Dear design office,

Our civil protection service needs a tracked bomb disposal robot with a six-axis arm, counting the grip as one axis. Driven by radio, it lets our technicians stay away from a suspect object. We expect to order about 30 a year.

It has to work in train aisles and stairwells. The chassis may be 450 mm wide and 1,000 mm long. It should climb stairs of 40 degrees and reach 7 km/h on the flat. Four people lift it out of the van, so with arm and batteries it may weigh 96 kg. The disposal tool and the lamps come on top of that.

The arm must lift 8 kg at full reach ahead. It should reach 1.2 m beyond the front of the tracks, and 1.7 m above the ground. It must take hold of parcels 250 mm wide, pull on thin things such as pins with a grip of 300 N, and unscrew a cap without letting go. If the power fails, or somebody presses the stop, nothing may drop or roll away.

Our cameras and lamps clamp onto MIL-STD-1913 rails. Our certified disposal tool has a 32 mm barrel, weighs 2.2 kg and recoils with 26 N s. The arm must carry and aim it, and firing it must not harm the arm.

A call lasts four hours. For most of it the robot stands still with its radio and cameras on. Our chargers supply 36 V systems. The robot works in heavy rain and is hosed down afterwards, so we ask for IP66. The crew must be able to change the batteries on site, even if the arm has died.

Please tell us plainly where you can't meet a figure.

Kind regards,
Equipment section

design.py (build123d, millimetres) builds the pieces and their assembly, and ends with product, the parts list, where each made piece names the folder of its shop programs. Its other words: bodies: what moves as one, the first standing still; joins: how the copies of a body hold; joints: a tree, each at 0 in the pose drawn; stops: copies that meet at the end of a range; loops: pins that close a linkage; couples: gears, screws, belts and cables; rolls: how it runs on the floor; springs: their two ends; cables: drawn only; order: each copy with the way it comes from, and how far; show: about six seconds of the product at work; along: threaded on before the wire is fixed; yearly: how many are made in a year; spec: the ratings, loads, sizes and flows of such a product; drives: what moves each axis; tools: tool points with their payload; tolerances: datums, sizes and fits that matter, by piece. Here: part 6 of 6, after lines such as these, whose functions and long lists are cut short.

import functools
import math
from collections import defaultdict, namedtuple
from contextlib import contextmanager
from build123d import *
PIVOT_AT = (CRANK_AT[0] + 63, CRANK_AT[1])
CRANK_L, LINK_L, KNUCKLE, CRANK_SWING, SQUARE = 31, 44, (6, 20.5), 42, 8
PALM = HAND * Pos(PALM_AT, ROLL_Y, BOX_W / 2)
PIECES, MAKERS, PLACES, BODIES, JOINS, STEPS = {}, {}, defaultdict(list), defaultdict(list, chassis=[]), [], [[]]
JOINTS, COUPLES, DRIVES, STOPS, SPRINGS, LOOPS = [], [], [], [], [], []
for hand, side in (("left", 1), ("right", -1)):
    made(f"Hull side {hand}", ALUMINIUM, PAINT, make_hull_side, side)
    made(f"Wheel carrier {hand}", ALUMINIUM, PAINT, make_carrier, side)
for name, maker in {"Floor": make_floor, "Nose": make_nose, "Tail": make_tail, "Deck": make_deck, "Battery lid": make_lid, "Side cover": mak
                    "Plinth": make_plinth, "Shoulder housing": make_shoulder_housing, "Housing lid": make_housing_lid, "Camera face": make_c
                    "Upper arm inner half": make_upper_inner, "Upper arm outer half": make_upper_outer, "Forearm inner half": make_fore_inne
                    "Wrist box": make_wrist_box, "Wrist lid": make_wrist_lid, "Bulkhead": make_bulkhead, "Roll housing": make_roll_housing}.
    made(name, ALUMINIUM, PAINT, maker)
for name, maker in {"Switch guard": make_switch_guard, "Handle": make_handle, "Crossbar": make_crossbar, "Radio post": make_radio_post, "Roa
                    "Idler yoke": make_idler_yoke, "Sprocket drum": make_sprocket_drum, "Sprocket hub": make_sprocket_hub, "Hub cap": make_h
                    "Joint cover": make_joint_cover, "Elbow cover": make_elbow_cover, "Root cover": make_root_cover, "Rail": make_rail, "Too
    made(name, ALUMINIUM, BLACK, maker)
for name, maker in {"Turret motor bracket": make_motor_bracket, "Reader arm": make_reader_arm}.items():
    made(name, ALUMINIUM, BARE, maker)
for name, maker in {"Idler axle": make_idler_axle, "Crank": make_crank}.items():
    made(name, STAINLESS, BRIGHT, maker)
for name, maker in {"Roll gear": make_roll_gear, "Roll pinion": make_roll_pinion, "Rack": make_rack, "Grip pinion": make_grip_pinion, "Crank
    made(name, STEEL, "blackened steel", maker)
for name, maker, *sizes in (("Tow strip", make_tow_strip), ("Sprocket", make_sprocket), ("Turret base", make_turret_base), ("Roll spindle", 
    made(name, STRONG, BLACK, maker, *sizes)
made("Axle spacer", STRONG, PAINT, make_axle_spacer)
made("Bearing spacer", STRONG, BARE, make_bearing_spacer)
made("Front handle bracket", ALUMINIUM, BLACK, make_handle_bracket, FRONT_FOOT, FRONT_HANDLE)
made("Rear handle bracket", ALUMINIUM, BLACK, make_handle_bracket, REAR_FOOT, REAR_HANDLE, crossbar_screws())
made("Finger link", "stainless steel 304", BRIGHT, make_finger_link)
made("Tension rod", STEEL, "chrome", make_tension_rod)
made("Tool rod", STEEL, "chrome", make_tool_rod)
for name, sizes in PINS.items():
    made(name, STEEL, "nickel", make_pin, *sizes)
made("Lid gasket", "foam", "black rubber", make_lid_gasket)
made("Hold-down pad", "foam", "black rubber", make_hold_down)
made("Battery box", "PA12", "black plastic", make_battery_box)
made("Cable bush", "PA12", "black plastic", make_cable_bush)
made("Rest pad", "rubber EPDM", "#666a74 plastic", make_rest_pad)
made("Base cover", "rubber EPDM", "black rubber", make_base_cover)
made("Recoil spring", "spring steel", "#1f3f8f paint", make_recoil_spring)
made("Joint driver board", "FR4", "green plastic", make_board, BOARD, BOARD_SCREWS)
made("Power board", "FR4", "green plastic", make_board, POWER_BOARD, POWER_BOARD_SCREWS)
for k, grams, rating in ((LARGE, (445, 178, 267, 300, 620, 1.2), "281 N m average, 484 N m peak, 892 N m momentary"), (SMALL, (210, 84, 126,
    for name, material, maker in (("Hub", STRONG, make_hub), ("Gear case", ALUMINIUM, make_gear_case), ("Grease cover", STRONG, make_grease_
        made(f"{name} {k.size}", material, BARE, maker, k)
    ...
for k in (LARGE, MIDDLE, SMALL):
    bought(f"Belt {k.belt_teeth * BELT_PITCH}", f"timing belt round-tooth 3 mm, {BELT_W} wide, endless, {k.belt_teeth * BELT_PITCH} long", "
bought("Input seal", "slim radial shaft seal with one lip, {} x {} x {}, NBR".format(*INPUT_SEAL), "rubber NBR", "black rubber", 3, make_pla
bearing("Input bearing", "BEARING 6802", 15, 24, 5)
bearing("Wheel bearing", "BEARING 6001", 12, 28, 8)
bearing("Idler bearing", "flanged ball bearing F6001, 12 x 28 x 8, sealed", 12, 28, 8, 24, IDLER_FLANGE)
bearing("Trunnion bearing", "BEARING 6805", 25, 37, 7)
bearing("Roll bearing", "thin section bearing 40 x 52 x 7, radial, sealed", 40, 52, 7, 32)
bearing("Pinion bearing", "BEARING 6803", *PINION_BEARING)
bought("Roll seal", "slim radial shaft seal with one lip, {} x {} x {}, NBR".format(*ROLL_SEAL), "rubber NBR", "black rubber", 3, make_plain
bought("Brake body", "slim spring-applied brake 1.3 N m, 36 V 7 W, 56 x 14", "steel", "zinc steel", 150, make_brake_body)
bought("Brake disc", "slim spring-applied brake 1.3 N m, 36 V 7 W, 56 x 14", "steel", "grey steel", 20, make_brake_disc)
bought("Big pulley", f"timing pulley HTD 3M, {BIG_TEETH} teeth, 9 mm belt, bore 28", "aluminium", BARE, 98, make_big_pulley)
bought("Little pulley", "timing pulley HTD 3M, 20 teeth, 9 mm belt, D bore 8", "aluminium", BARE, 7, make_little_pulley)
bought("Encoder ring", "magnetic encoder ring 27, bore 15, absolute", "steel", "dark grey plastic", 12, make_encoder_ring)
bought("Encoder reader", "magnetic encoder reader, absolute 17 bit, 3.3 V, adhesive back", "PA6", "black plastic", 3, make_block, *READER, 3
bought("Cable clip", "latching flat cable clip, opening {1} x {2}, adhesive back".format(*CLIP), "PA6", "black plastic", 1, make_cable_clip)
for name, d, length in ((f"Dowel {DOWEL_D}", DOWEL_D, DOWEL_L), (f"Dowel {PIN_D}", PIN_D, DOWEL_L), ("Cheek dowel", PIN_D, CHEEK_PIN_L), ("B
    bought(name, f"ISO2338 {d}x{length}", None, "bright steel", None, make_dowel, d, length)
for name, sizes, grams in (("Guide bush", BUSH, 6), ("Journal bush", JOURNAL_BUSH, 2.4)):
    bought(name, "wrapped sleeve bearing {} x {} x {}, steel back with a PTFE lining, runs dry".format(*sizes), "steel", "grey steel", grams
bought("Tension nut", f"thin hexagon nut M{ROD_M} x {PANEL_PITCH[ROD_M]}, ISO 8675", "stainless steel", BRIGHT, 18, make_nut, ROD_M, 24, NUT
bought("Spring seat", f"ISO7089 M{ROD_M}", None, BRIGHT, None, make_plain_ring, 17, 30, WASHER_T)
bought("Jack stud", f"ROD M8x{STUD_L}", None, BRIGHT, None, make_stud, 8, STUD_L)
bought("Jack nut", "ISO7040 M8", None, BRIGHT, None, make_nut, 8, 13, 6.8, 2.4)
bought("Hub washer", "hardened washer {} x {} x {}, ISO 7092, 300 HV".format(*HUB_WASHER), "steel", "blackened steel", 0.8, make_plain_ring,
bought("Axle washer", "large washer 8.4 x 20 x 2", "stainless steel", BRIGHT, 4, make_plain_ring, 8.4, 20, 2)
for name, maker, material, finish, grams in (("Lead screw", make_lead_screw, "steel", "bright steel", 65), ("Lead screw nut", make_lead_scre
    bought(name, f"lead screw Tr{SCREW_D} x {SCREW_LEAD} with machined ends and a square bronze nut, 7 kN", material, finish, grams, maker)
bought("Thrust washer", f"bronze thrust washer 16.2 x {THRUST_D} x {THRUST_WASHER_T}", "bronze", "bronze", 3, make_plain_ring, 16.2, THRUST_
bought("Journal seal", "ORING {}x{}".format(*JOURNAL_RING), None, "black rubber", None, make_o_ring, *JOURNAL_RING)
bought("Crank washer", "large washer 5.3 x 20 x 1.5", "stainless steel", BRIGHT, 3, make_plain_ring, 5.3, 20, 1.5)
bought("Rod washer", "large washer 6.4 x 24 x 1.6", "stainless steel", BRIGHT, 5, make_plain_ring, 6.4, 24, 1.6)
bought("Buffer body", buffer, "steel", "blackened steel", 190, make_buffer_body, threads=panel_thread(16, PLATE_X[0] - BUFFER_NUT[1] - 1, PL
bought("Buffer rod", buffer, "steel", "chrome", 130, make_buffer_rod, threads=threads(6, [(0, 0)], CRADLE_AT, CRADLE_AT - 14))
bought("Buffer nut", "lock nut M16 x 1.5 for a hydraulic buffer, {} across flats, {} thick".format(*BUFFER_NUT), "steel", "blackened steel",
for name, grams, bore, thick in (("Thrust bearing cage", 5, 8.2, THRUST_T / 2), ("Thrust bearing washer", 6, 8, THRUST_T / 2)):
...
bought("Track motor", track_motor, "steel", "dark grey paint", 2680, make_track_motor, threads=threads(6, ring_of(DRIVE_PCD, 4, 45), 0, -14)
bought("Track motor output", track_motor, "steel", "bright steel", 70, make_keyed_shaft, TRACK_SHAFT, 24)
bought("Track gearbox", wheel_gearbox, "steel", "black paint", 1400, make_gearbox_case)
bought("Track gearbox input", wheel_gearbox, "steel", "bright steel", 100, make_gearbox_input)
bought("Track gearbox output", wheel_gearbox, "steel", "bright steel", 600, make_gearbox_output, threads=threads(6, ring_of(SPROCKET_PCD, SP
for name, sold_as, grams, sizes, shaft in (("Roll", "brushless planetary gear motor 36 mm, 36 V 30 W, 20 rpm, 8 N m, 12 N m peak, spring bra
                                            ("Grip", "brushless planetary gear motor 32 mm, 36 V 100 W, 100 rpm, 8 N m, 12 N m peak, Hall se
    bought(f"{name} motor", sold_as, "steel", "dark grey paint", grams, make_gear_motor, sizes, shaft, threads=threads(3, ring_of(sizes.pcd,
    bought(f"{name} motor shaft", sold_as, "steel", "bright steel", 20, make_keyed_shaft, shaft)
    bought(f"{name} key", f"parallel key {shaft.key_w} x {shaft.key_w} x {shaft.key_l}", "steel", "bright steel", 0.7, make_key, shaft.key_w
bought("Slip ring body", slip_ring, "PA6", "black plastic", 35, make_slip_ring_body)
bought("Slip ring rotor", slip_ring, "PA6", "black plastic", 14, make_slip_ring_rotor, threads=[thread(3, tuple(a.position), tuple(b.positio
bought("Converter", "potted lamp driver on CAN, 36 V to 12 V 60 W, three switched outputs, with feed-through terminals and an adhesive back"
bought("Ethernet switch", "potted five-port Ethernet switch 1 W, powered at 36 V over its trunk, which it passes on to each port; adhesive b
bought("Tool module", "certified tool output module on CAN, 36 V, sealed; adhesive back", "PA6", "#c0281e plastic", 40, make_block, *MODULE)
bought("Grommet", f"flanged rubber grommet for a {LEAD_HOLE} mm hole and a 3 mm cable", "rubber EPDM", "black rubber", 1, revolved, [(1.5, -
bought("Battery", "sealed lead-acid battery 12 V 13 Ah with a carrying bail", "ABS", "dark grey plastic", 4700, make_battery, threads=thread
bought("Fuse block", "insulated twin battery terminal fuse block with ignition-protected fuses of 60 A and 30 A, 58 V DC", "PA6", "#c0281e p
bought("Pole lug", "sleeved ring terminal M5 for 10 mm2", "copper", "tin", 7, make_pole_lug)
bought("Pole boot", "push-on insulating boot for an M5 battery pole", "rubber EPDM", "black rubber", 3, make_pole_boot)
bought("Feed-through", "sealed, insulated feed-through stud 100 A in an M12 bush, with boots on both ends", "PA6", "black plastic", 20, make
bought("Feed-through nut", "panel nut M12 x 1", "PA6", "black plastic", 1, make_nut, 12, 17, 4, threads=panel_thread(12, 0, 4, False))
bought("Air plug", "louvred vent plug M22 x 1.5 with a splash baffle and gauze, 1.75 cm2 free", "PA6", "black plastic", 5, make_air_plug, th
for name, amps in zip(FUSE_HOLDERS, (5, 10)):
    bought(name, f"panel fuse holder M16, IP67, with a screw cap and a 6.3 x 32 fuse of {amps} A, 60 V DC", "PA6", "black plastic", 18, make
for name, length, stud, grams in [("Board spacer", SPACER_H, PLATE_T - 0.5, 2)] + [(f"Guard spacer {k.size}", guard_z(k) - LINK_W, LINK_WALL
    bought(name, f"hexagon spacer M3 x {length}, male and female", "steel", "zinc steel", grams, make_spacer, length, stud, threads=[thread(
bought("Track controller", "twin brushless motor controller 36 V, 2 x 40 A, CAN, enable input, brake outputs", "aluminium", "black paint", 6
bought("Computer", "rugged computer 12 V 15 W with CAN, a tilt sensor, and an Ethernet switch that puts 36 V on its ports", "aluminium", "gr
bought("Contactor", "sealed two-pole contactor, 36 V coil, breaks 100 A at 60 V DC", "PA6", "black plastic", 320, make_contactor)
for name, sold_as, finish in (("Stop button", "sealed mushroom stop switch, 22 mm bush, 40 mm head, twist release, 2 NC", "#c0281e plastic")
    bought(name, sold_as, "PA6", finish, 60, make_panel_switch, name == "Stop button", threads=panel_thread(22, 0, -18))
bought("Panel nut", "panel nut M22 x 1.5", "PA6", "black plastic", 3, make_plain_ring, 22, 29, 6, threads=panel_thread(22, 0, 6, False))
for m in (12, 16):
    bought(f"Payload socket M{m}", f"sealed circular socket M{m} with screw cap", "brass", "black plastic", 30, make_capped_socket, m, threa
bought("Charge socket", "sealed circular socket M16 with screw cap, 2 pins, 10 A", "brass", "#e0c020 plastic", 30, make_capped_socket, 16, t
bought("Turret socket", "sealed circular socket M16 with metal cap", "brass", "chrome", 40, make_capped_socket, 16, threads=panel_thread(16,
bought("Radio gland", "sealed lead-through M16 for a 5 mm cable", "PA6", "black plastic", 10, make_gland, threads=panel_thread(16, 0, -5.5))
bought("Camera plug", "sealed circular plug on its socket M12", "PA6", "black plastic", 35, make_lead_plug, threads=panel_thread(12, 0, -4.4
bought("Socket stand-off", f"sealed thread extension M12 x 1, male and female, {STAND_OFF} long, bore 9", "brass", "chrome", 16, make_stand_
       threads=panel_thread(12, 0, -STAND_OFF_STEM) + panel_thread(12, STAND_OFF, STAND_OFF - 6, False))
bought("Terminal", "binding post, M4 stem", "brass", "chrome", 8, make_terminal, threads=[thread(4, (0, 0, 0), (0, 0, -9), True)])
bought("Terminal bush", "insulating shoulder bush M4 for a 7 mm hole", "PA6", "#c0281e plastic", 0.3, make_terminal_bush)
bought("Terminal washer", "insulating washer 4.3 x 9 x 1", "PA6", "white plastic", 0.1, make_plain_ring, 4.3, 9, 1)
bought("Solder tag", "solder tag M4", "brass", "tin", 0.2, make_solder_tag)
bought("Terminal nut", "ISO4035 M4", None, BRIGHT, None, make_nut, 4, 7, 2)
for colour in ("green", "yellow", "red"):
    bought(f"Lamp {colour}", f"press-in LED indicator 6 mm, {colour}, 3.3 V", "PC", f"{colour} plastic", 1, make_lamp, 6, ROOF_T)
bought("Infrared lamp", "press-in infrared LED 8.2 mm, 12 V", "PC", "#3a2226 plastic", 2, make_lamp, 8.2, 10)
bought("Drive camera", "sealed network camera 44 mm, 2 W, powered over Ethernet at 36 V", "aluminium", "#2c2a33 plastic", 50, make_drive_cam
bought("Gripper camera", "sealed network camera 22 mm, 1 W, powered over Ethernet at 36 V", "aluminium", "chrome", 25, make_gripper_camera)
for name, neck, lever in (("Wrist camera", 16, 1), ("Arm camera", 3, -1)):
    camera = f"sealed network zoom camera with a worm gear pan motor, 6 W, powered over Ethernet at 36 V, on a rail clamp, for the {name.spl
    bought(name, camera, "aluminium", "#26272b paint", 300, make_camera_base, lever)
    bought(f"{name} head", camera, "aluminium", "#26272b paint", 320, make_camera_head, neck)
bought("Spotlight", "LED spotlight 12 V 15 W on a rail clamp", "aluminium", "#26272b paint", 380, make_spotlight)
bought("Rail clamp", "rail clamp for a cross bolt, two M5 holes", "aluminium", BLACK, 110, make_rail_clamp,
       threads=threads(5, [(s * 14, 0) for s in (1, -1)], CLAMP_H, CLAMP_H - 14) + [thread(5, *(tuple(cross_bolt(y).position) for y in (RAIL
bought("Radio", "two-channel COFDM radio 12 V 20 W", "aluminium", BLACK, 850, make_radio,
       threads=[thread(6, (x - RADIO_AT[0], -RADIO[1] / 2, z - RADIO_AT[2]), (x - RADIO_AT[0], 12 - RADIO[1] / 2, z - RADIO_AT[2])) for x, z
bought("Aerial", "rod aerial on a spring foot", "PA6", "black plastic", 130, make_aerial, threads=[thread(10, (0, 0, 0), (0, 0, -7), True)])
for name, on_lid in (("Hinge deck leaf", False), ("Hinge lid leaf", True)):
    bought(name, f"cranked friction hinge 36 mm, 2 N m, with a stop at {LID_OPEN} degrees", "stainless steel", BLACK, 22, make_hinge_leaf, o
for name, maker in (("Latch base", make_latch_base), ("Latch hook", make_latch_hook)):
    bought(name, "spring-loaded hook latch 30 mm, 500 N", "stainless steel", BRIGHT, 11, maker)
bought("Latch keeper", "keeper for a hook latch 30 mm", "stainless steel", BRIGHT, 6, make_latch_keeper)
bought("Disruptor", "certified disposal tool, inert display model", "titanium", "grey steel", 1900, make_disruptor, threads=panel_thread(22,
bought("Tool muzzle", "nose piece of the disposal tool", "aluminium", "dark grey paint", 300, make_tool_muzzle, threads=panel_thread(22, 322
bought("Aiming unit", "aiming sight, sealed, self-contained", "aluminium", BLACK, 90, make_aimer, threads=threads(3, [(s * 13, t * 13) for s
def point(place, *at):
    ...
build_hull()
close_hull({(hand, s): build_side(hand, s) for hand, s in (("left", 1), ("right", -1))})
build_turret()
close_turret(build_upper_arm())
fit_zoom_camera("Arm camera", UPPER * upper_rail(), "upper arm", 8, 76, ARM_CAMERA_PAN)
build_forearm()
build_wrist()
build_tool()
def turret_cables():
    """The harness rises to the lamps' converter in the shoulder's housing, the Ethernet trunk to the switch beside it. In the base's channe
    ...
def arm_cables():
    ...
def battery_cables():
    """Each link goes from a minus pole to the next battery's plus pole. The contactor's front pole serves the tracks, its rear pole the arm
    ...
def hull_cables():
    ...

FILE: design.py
def copies(name):
    shape = MAKERS[name]()
    return [place * shape for place in PLACES[name]]


if __name__ == "__main__":
    assembly = Compound(children=[
        *copies("Floor"),  # Floor
        *copies("Nose"),  # Nose
        *copies("Tail"),  # Tail

        *copies("Hull side left"),  # Hull side left
        *copies("Track motor"),  # Track motor
        *copies("Track motor output"),  # Track motor output
        *copies("Drive key"),  # Drive key
        *copies("Track gearbox"),  # Track gearbox
        *copies("Track gearbox input"),  # Track gearbox input
        *copies("Track gearbox output"),  # Track gearbox output
        *copies("Cap screw M6x35"),  # Cap screw M6x35
        *copies("Sunk screw M5x20"),  # Sunk screw M5x20
        *copies("Tow strip"),  # Tow strip
        *copies("Button screw M6x20"),  # Button screw M6x20
        *copies("Button screw M6x35"),  # Button screw M6x35
        *copies("Hull side right"),  # Hull side right
        *copies("Sunk screw M5x16"),  # Sunk screw M5x16
        *copies("Payload socket M16"),  # Payload socket M16
        *copies("Vent"),  # Vent
        *copies("Track controller"),  # Track controller
        *copies("Cap screw M4x8"),  # Cap screw M4x8
        *copies("Computer"),  # Computer
        *copies("Contactor"),  # Contactor
        *copies("Board spacer"),  # Board spacer
        *copies("Power board"),  # Power board
        *copies("Cap screw M3x6"),  # Cap screw M3x6
        *copies("Joint driver board"),  # Joint driver board
        *copies("Air plug"),  # Air plug
        *copies("Battery box"),  # Battery box
        *copies("Lid gasket"),  # Lid gasket
        *copies("Feed-through"),  # Feed-through
        *copies("Feed-through nut"),  # Feed-through nut
        *copies("Battery"),  # Battery
        *copies("Fuse block"),  # Fuse block
        *copies("Pole lug"),  # Pole lug
        *copies("Cap screw M5x10"),  # Cap screw M5x10
        *copies("Pole boot"),  # Pole boot
        *copies("Wheel carrier left"),  # Wheel carrier left
        *copies("Cap screw M6x18"),  # Cap screw M6x18
        *copies("Sprocket"),  # Sprocket
        *copies("Sprocket drum"),  # Sprocket drum
        *copies("Button screw M6x10"),  # Button screw M6x10
        *copies("Sprocket hub"),  # Sprocket hub
        *copies("Cap screw M6x16"),  # Cap screw M6x16
        *copies("Hub cap"),  # Hub cap
        *copies("Cap screw M6x30"),  # Cap screw M6x30
        *copies("Front handle bracket"),  # Front handle bracket
        *copies("Handle"),  # Handle
        *copies("Button screw M8x25"),  # Button screw M8x25
        *copies("Rear handle bracket"),  # Rear handle bracket
        *copies("Side cover"),  # Side cover
        *copies("Cap screw M5x70"),  # Cap screw M5x70
        *copies("Block dowel"),  # Block dowel
        *copies("Idler yoke"),  # Idler yoke
        *copies("Idler bearing inner ring"),  # Idler bearing inner ring
        *copies("Idler bearing outer ring"),  # Idler bearing outer ring
        *copies("Idler axle"),  # Idler axle
        *copies("Idler disc"),  # Idler disc
        *copies("Axle washer"),  # Axle washer
        *copies("Button screw M8x12"),  # Button screw M8x12
        *copies("Jack stud"),  # Jack stud
        *copies("Tension rod"),  # Tension rod
        *copies("Tension nut"),  # Tension nut
        *copies("Spring seat"),  # Spring seat
        *copies("Jack nut"),  # Jack nut
        *copies("Recoil spring"),  # Recoil spring
        *copies("Tension block"),  # Tension block
        *copies("Guide bush"),  # Guide bush
        *copies("Cap screw M8x100"),  # Cap screw M8x100
        *copies("Axle spacer"),  # Axle spacer
        *copies("Road wheel"),  # Road wheel
        *copies("Wheel bearing inner ring"),  # Wheel bearing inner ring
        *copies("Wheel bearing outer ring"),  # Wheel bearing outer ring
        *copies("Bearing spacer"),  # Bearing spacer
        *copies("Cap screw M12x90"),  # Cap screw M12x90
        *copies("Wheel carrier right"),  # Wheel carrier right
        *copies("Deck"),  # Deck
        *copies("Deck seal"),  # Deck seal
        *copies("Switch guard"),  # Switch guard
        *copies("Stop button"),  # Stop button
        *copies("Panel nut"),  # Panel nut
        *copies("Main switch"),  # Main switch
        *copies("Charge socket"),  # Charge socket
        *copies("Radio gland"),  # Radio gland
        *copies("Control fuse"),  # Control fuse
        *copies("Charge fuse"),  # Charge fuse
        *copies("Cap screw M4x12"),  # Cap screw M4x12
        *copies("Radio"),  # Radio
        *copies("Radio post"),  # Radio post
        *copies("Aerial"),  # Aerial
        *copies("Crossbar"),  # Crossbar
        *copies("Cap screw M6x25"),  # Cap screw M6x25
        *copies("Button screw M5x16"),  # Button screw M5x16
        *copies("Battery lid"),  # Battery lid
        *copies("Hold-down pad"),  # Hold-down pad
        *copies("Latch keeper"),  # Latch keeper
        *copies("Button screw M3x6"),  # Button screw M3x6
        *copies("Hinge deck leaf"),  # Hinge deck leaf
        *copies("Hinge lid leaf"),  # Hinge lid leaf
        *copies("Button screw M4x8"),  # Button screw M4x8
        *copies("Latch base"),  # Latch base
        *copies("Latch hook"),  # Latch hook
        *copies("Track"),  # Track
        *copies("Plinth"),  # Plinth
        *copies("Access seal"),  # Access seal
        *copies("Plinth seal"),  # Plinth seal
        *copies("Access plate"),  # Access plate
        *copies("Sunk screw M4x10"),  # Sunk screw M4x10
        *copies("Payload socket M12"),  # Payload socket M12
        *copies("Crossed roller 32 inner ring"),  # Crossed roller 32 inner ring
        *copies("Crossed roller 32 outer ring"),  # Crossed roller 32 outer ring
        *copies("Hub 32"),  # Hub 32
        *copies("Hub seal 32"),  # Hub seal 32
        *copies("Dowel 5"),  # Dowel 5
        *copies("Cable tube 32"),  # Cable tube 32
        *copies("Turret base"),  # Turret base
        *copies("Sunk screw M6x16"),  # Sunk screw M6x16
        *copies("Base cover"),  # Base cover
        *copies("Channel strip"),  # Channel strip
        *copies("Shoulder housing"),  # Shoulder housing
        *copies("Friction shim 32"),  # Friction shim 32
        *copies("Clamp plate 32"),  # Clamp plate 32
        *copies("Gear case 32"),  # Gear case 32
        *copies("Flexspline 32"),  # Flexspline 32
        *copies("Cap screw M8x25"),  # Cap screw M8x25
        *copies("Circular spline 32"),  # Circular spline 32
        *copies("Input sleeve 32"),  # Input sleeve 32
        *copies("Input bearing inner ring"),  # Input bearing inner ring
        *copies("Input bearing outer ring"),  # Input bearing outer ring
        *copies("Wave generator 32"),  # Wave generator 32
        *copies("Grease cover 32"),  # Grease cover 32
        *copies("Input seal"),  # Input seal
        *copies("Sunk screw M5x55"),  # Sunk screw M5x55
        *copies("Big pulley"),  # Big pulley
        *copies("Cap screw M3x20"),  # Cap screw M3x20
        *copies("Encoder ring"),  # Encoder ring
        *copies("Turret motor bracket"),  # Turret motor bracket
        *copies("Motor stator 76"),  # Motor stator 76
        *copies("Motor rotor 76"),  # Motor rotor 76
        *copies("Button screw M4x10"),  # Button screw M4x10
        *copies("Brake body"),  # Brake body
        *copies("Brake disc"),  # Brake disc
        *copies("Cap screw M3x16"),  # Cap screw M3x16
        *copies("Little pulley"),  # Little pulley
        *copies("Cap screw M5x25"),  # Cap screw M5x25
        *copies("Belt 354"),  # Belt 354
        *copies("Reader arm"),  # Reader arm
        *copies("Encoder reader"),  # Encoder reader
        *copies("Cap screw M4x35"),  # Cap screw M4x35
        *copies("Upper arm inner half"),  # Upper arm inner half
        *copies("Ethernet switch"),  # Ethernet switch
        *copies("Tool module"),  # Tool module
        *copies("Dowel 4"),  # Dowel 4
        *copies("Upper arm outer half"),  # Upper arm outer half
        *copies("Motor stator 60"),  # Motor stator 60
        *copies("Motor rotor 60"),  # Motor rotor 60
        *copies("Cap screw M4x30"),  # Cap screw M4x30
        *copies("Belt 339"),  # Belt 339
        *copies("Guard spacer 32"),  # Guard spacer 32
        *copies("Belt guard 32"),  # Belt guard 32
        *copies("Cable bush"),  # Cable bush
        *copies("Cable clip"),  # Cable clip
        *copies("Root cover"),  # Root cover
        *copies("Key plug"),  # Key plug
        *copies("Cap screw M4x45"),  # Cap screw M4x45
        *copies("Elbow cover"),  # Elbow cover
        *copies("Lamp green"),  # Lamp green
        *copies("Lamp yellow"),  # Lamp yellow
        *copies("Lamp red"),  # Lamp red
        *copies("Terminal bush"),  # Terminal bush
        *copies("Terminal"),  # Terminal
        *copies("Terminal washer"),  # Terminal washer
        *copies("Solder tag"),  # Solder tag
        *copies("Terminal nut"),  # Terminal nut
        *copies("Cap screw M4x50"),  # Cap screw M4x50
        *copies("Blanking plate"),  # Blanking plate
        *copies("Sunk screw M4x8"),  # Sunk screw M4x8
        *copies("Socket stand-off"),  # Socket stand-off
        *copies("Camera plug"),  # Camera plug
        *copies("Hub washer"),  # Hub washer
        *copies("Hub screw"),  # Hub screw
        *copies("Cheek"),  # Cheek
        *copies("Trunnion bearing inner ring"),  # Trunnion bearing inner ring
        *copies("Trunnion bearing outer ring"),  # Trunnion bearing outer ring
        *copies("Button screw M4x25"),  # Button screw M4x25
        *copies("Cheek dowel"),  # Cheek dowel
        *copies("Grommet"),  # Grommet
        *copies("Converter"),  # Converter
        *copies("Turret socket"),  # Turret socket
        *copies("Housing lid"),  # Housing lid
        *copies("Sunk screw M4x12"),  # Sunk screw M4x12
        *copies("Camera face"),  # Camera face
        *copies("Cap screw M4x20"),  # Cap screw M4x20
        *copies("Drive camera"),  # Drive camera
        *copies("Bezel"),  # Bezel
        *copies("Cap screw M2.5x10"),  # Cap screw M2.5x10
        *copies("Infrared lamp"),  # Infrared lamp
        *copies("Rest pad"),  # Rest pad
        *copies("Rail"),  # Rail
        *copies("Spotlight"),  # Spotlight
        *copies("Arm camera"),  # Arm camera
        *copies("Arm camera head"),  # Arm camera head
        *copies("Forearm inner half"),  # Forearm inner half
        *copies("Crossed roller 25 inner ring"),  # Crossed roller 25 inner ring
        *copies("Crossed roller 25 outer ring"),  # Crossed roller 25 outer ring
        *copies("Hub 25"),  # Hub 25
        *copies("Hub seal 25"),  # Hub seal 25
        *copies("Cable tube 25"),  # Cable tube 25
        *copies("Friction shim 25"),  # Friction shim 25
        *copies("Clamp plate 25"),  # Clamp plate 25
        *copies("Gear case 25"),  # Gear case 25
        *copies("Flexspline 25"),  # Flexspline 25
        *copies("Cap screw M6x20"),  # Cap screw M6x20
        *copies("Circular spline 25"),  # Circular spline 25
        *copies("Input sleeve 25"),  # Input sleeve 25
        *copies("Wave generator 25"),  # Wave generator 25
        *copies("Grease cover 25"),  # Grease cover 25
        *copies("Sunk screw M4x45"),  # Sunk screw M4x45
        *copies("Forearm outer half"),  # Forearm outer half
        *copies("Belt 318"),  # Belt 318
        *copies("Guard spacer 25"),  # Guard spacer 25
        *copies("Belt guard 25"),  # Belt guard 25
        *copies("Joint cover"),  # Joint cover
        *copies("Button screw M4x12"),  # Button screw M4x12
        *copies("Wrist box"),  # Wrist box
        *copies("Cap screw M5x14"),  # Cap screw M5x14
        *copies("Roll housing"),  # Roll housing
        *copies("Roll bearing inner ring"),  # Roll bearing inner ring
        *copies("Roll bearing outer ring"),  # Roll bearing outer ring
        *copies("Roll seal"),  # Roll seal
        *copies("Roll spindle"),  # Roll spindle
        *copies("Grip motor"),  # Grip motor
        *copies("Grip motor shaft"),  # Grip motor shaft
        *copies("Grip key"),  # Grip key
        *copies("Cap screw M3x25"),  # Cap screw M3x25
        *copies("Roll gear"),  # Roll gear
        *copies("Bulkhead"),  # Bulkhead
        *copies("Roll motor"),  # Roll motor
        *copies("Roll motor shaft"),  # Roll motor shaft
        *copies("Roll key"),  # Roll key
        *copies("Roll pinion"),  # Roll pinion
        *copies("Pinion bearing inner ring"),  # Pinion bearing inner ring
        *copies("Pinion bearing outer ring"),  # Pinion bearing outer ring
        *copies("Roll circlip"),  # Roll circlip
        *copies("Slip ring body"),  # Slip ring body
        *copies("Slip ring rotor"),  # Slip ring rotor
        *copies("Button screw M3x8"),  # Button screw M3x8
        *copies("Cap screw M4x40"),  # Cap screw M4x40
        *copies("Cap screw M3x8"),  # Cap screw M3x8
        *copies("Thrust washer"),  # Thrust washer
        *copies("Lead screw"),  # Lead screw
        *copies("Lead screw nut"),  # Lead screw nut
        *copies("Thrust bearing washer"),  # Thrust bearing washer
        *copies("Thrust bearing cage"),  # Thrust bearing cage
        *copies("Rack"),  # Rack
        *copies("Grip pinion"),  # Grip pinion
        *copies("Palm tapped half"),  # Palm tapped half
        *copies("Journal bush"),  # Journal bush
        *copies("Journal seal"),  # Journal seal
        *copies("Gripper camera"),  # Gripper camera
        *copies("Palm plain half"),  # Palm plain half
        *copies("Button screw M3x12"),  # Button screw M3x12
        *copies("Crank shaft"),  # Crank shaft
        *copies("Finger"),  # Finger
        *copies("Finger link"),  # Finger link
        *copies("Crank"),  # Crank
        *copies("Crank washer"),  # Crank washer
        *copies("Button screw M5x10"),  # Button screw M5x10
        *copies("Pivot pin"),  # Pivot pin
        *copies("Button screw M5x8"),  # Button screw M5x8
        *copies("Knuckle pin"),  # Knuckle pin
        *copies("Crank pin"),  # Crank pin
        *copies("Wrist lid"),  # Wrist lid
        *copies("Cap screw M4x10"),  # Cap screw M4x10
        *copies("Wrist camera"),  # Wrist camera
        *copies("Wrist camera head"),  # Wrist camera head
        *copies("Rail clamp"),  # Rail clamp
        *copies("Cap screw M5x35"),  # Cap screw M5x35
        *copies("Tool plate"),  # Tool plate
        *copies("Tool outrigger"),  # Tool outrigger
        *copies("Buffer body"),  # Buffer body
        *copies("Buffer rod"),  # Buffer rod
        *copies("Buffer nut"),  # Buffer nut
        *copies("Tool rod"),  # Tool rod
        *copies("Rod washer"),  # Rod washer
        *copies("Cap screw M6x12"),  # Cap screw M6x12
        *copies("Tool cradle"),  # Tool cradle
        *copies("Cap screw M8x20"),  # Cap screw M8x20
        *copies("Aiming unit"),  # Aiming unit
        *copies("Cradle saddle"),  # Cradle saddle
        *copies("Button screw M3x25"),  # Button screw M3x25
        *copies("Disruptor"),  # Disruptor
        *copies("Tool muzzle"),  # Tool muzzle
    ])

product = {
    "name": "Tracked bomb disposal robot",
    "yearly": 30,
    "pieces": PIECES,
    "bodies": dict(BODIES),
    "joins": JOINS,
    "joints": sorted(JOINTS, key=lambda j: ["chassis", "turret", "upper arm", "forearm", "wrist", "palm", j["on"]].index(j["on"])),
    "stops": STOPS,
    "loops": LOOPS,
    "couples": COUPLES,
    "springs": SPRINGS,
    "drives": DRIVES,
    "tools": [{"on": "Palm plain half-1", "at": point(PALM, PIVOT_AT[0] + 120, 0, 0), "payload_kg": 8}],
    # Rails: 36 V from three 12 V batteries in series, fused on the plus pole. Through 60 A and one pole of the contactor to the track controller, 24 A
    # a motor and 32 A at peak; through 30 A, the other pole and the power board's self-resetting 15 A breaker to the arm's harness; through 30 A, the
    # 5 A fuse in the deck and the main switch to two 12 V 3 A converters, for computer and radio, and to the Ethernet ports (36 V, 1 A). The charge socket
    # reaches the batteries through the 10 A fuse in the deck; they gas into their own vented box, so the lid stays shut. 12 V 5 A from the turret's converter to spotlights and
    # infrared lamps, each switched over CAN; 3.3 V on each joint driver board for its sensors and indicator lamps.
    # Track motors: the track controller, three cores of 4 mm2 and a signal cable for brake and Hall sensors each. Turret: the driver board in the hull.
    # Shoulder and elbow: the two boards in the upper arm. Grip, roll and wrist pitch: the three in the forearm. Each board has a plug and a lead for
    # the motor's phases, its Hall sensors, its brake and the joint's encoder; those of the grip motor go through the slip ring.
    # Cameras: an Ethernet trunk of its own runs from the computer through switches in turret, upper arm and forearm, and through the slip ring; it
    # carries video, pan and zoom, and 36 V for each camera and for the sockets on plinth, turret and forearm. The radio's cable has a branch to the
    # computer. The sockets on deck and tail, and the two tool modules, which feed the terminals, hang on the arm's 36 V and CAN.
    # Stop: one contact of the button drops the contactor. The other breaks the run line, which feeds the arm's brakes and enables the gates of each
    # joint driver and the track controller, so that the brakes fall in even while a motor is generating. Computer, radio and cameras stay live.
    # Run time: the batteries give 385 Wh in 4 hours, 96 W. Computer, radio, cameras, boards and contactor take 63 W, which leaves 130 Wh for driving,
    # the arm and the lamps; at rest the brakes hold without power.
    # Fuses: those of 5 and 10 A unscrew from the deck with the arm stowed. Those of 30 and 60 A lie under the lid: a spare battery on the charge socket
    # lifts the arm off it, or else a key in the shoulder's motor. The power board has no fuse to change, and is reached with the deck off.
    "cables": battery_cables() + hull_cables() + turret_cables() + arm_cables(),
    "rolls": {"along": [0, -1, 0], "wheels": []},
    "tolerances": {"together": [["Cheek", "Turret base"]]},  # the cheek's dowel holes guide drill and reamer into the base
    "order": STEPS[0],
    "show": [
        {"move": {"roll": 400, "left track": 255, "right track": 255}, "seconds": 1.2},
        {"move": {"turret": 25, "shoulder": 70, "elbow": 15, "wrist pitch": -60, "grip": CRANK_SWING}, "seconds": 1.6},
        {"move": {"shoulder": 85, "elbow": 18, "wrist pitch": -65, "arm camera pan": 90, "wrist camera pan": 20}, "seconds": 0.9},
        {"move": {"grip": 2}, "seconds": 0.7},
        {"move": {"turret": -20, "shoulder": 40, "elbow": 0, "wrist pitch": -30, "wrist roll": 180}, "seconds": 1.4},
        {"move": {"turret": 0, "shoulder": 0, "wrist pitch": 0, "wrist roll": 0, "grip": 0, "arm camera pan": 0, "wrist camera pan": 0, "roll": 0, "left track": 0, "right track": 0}, "seconds": 1.2},
    ],
    "spec": {"grams": 96000, "size": [450, 1000, None], "volts": 36, "ip": 66, "run_hours": 4},
}
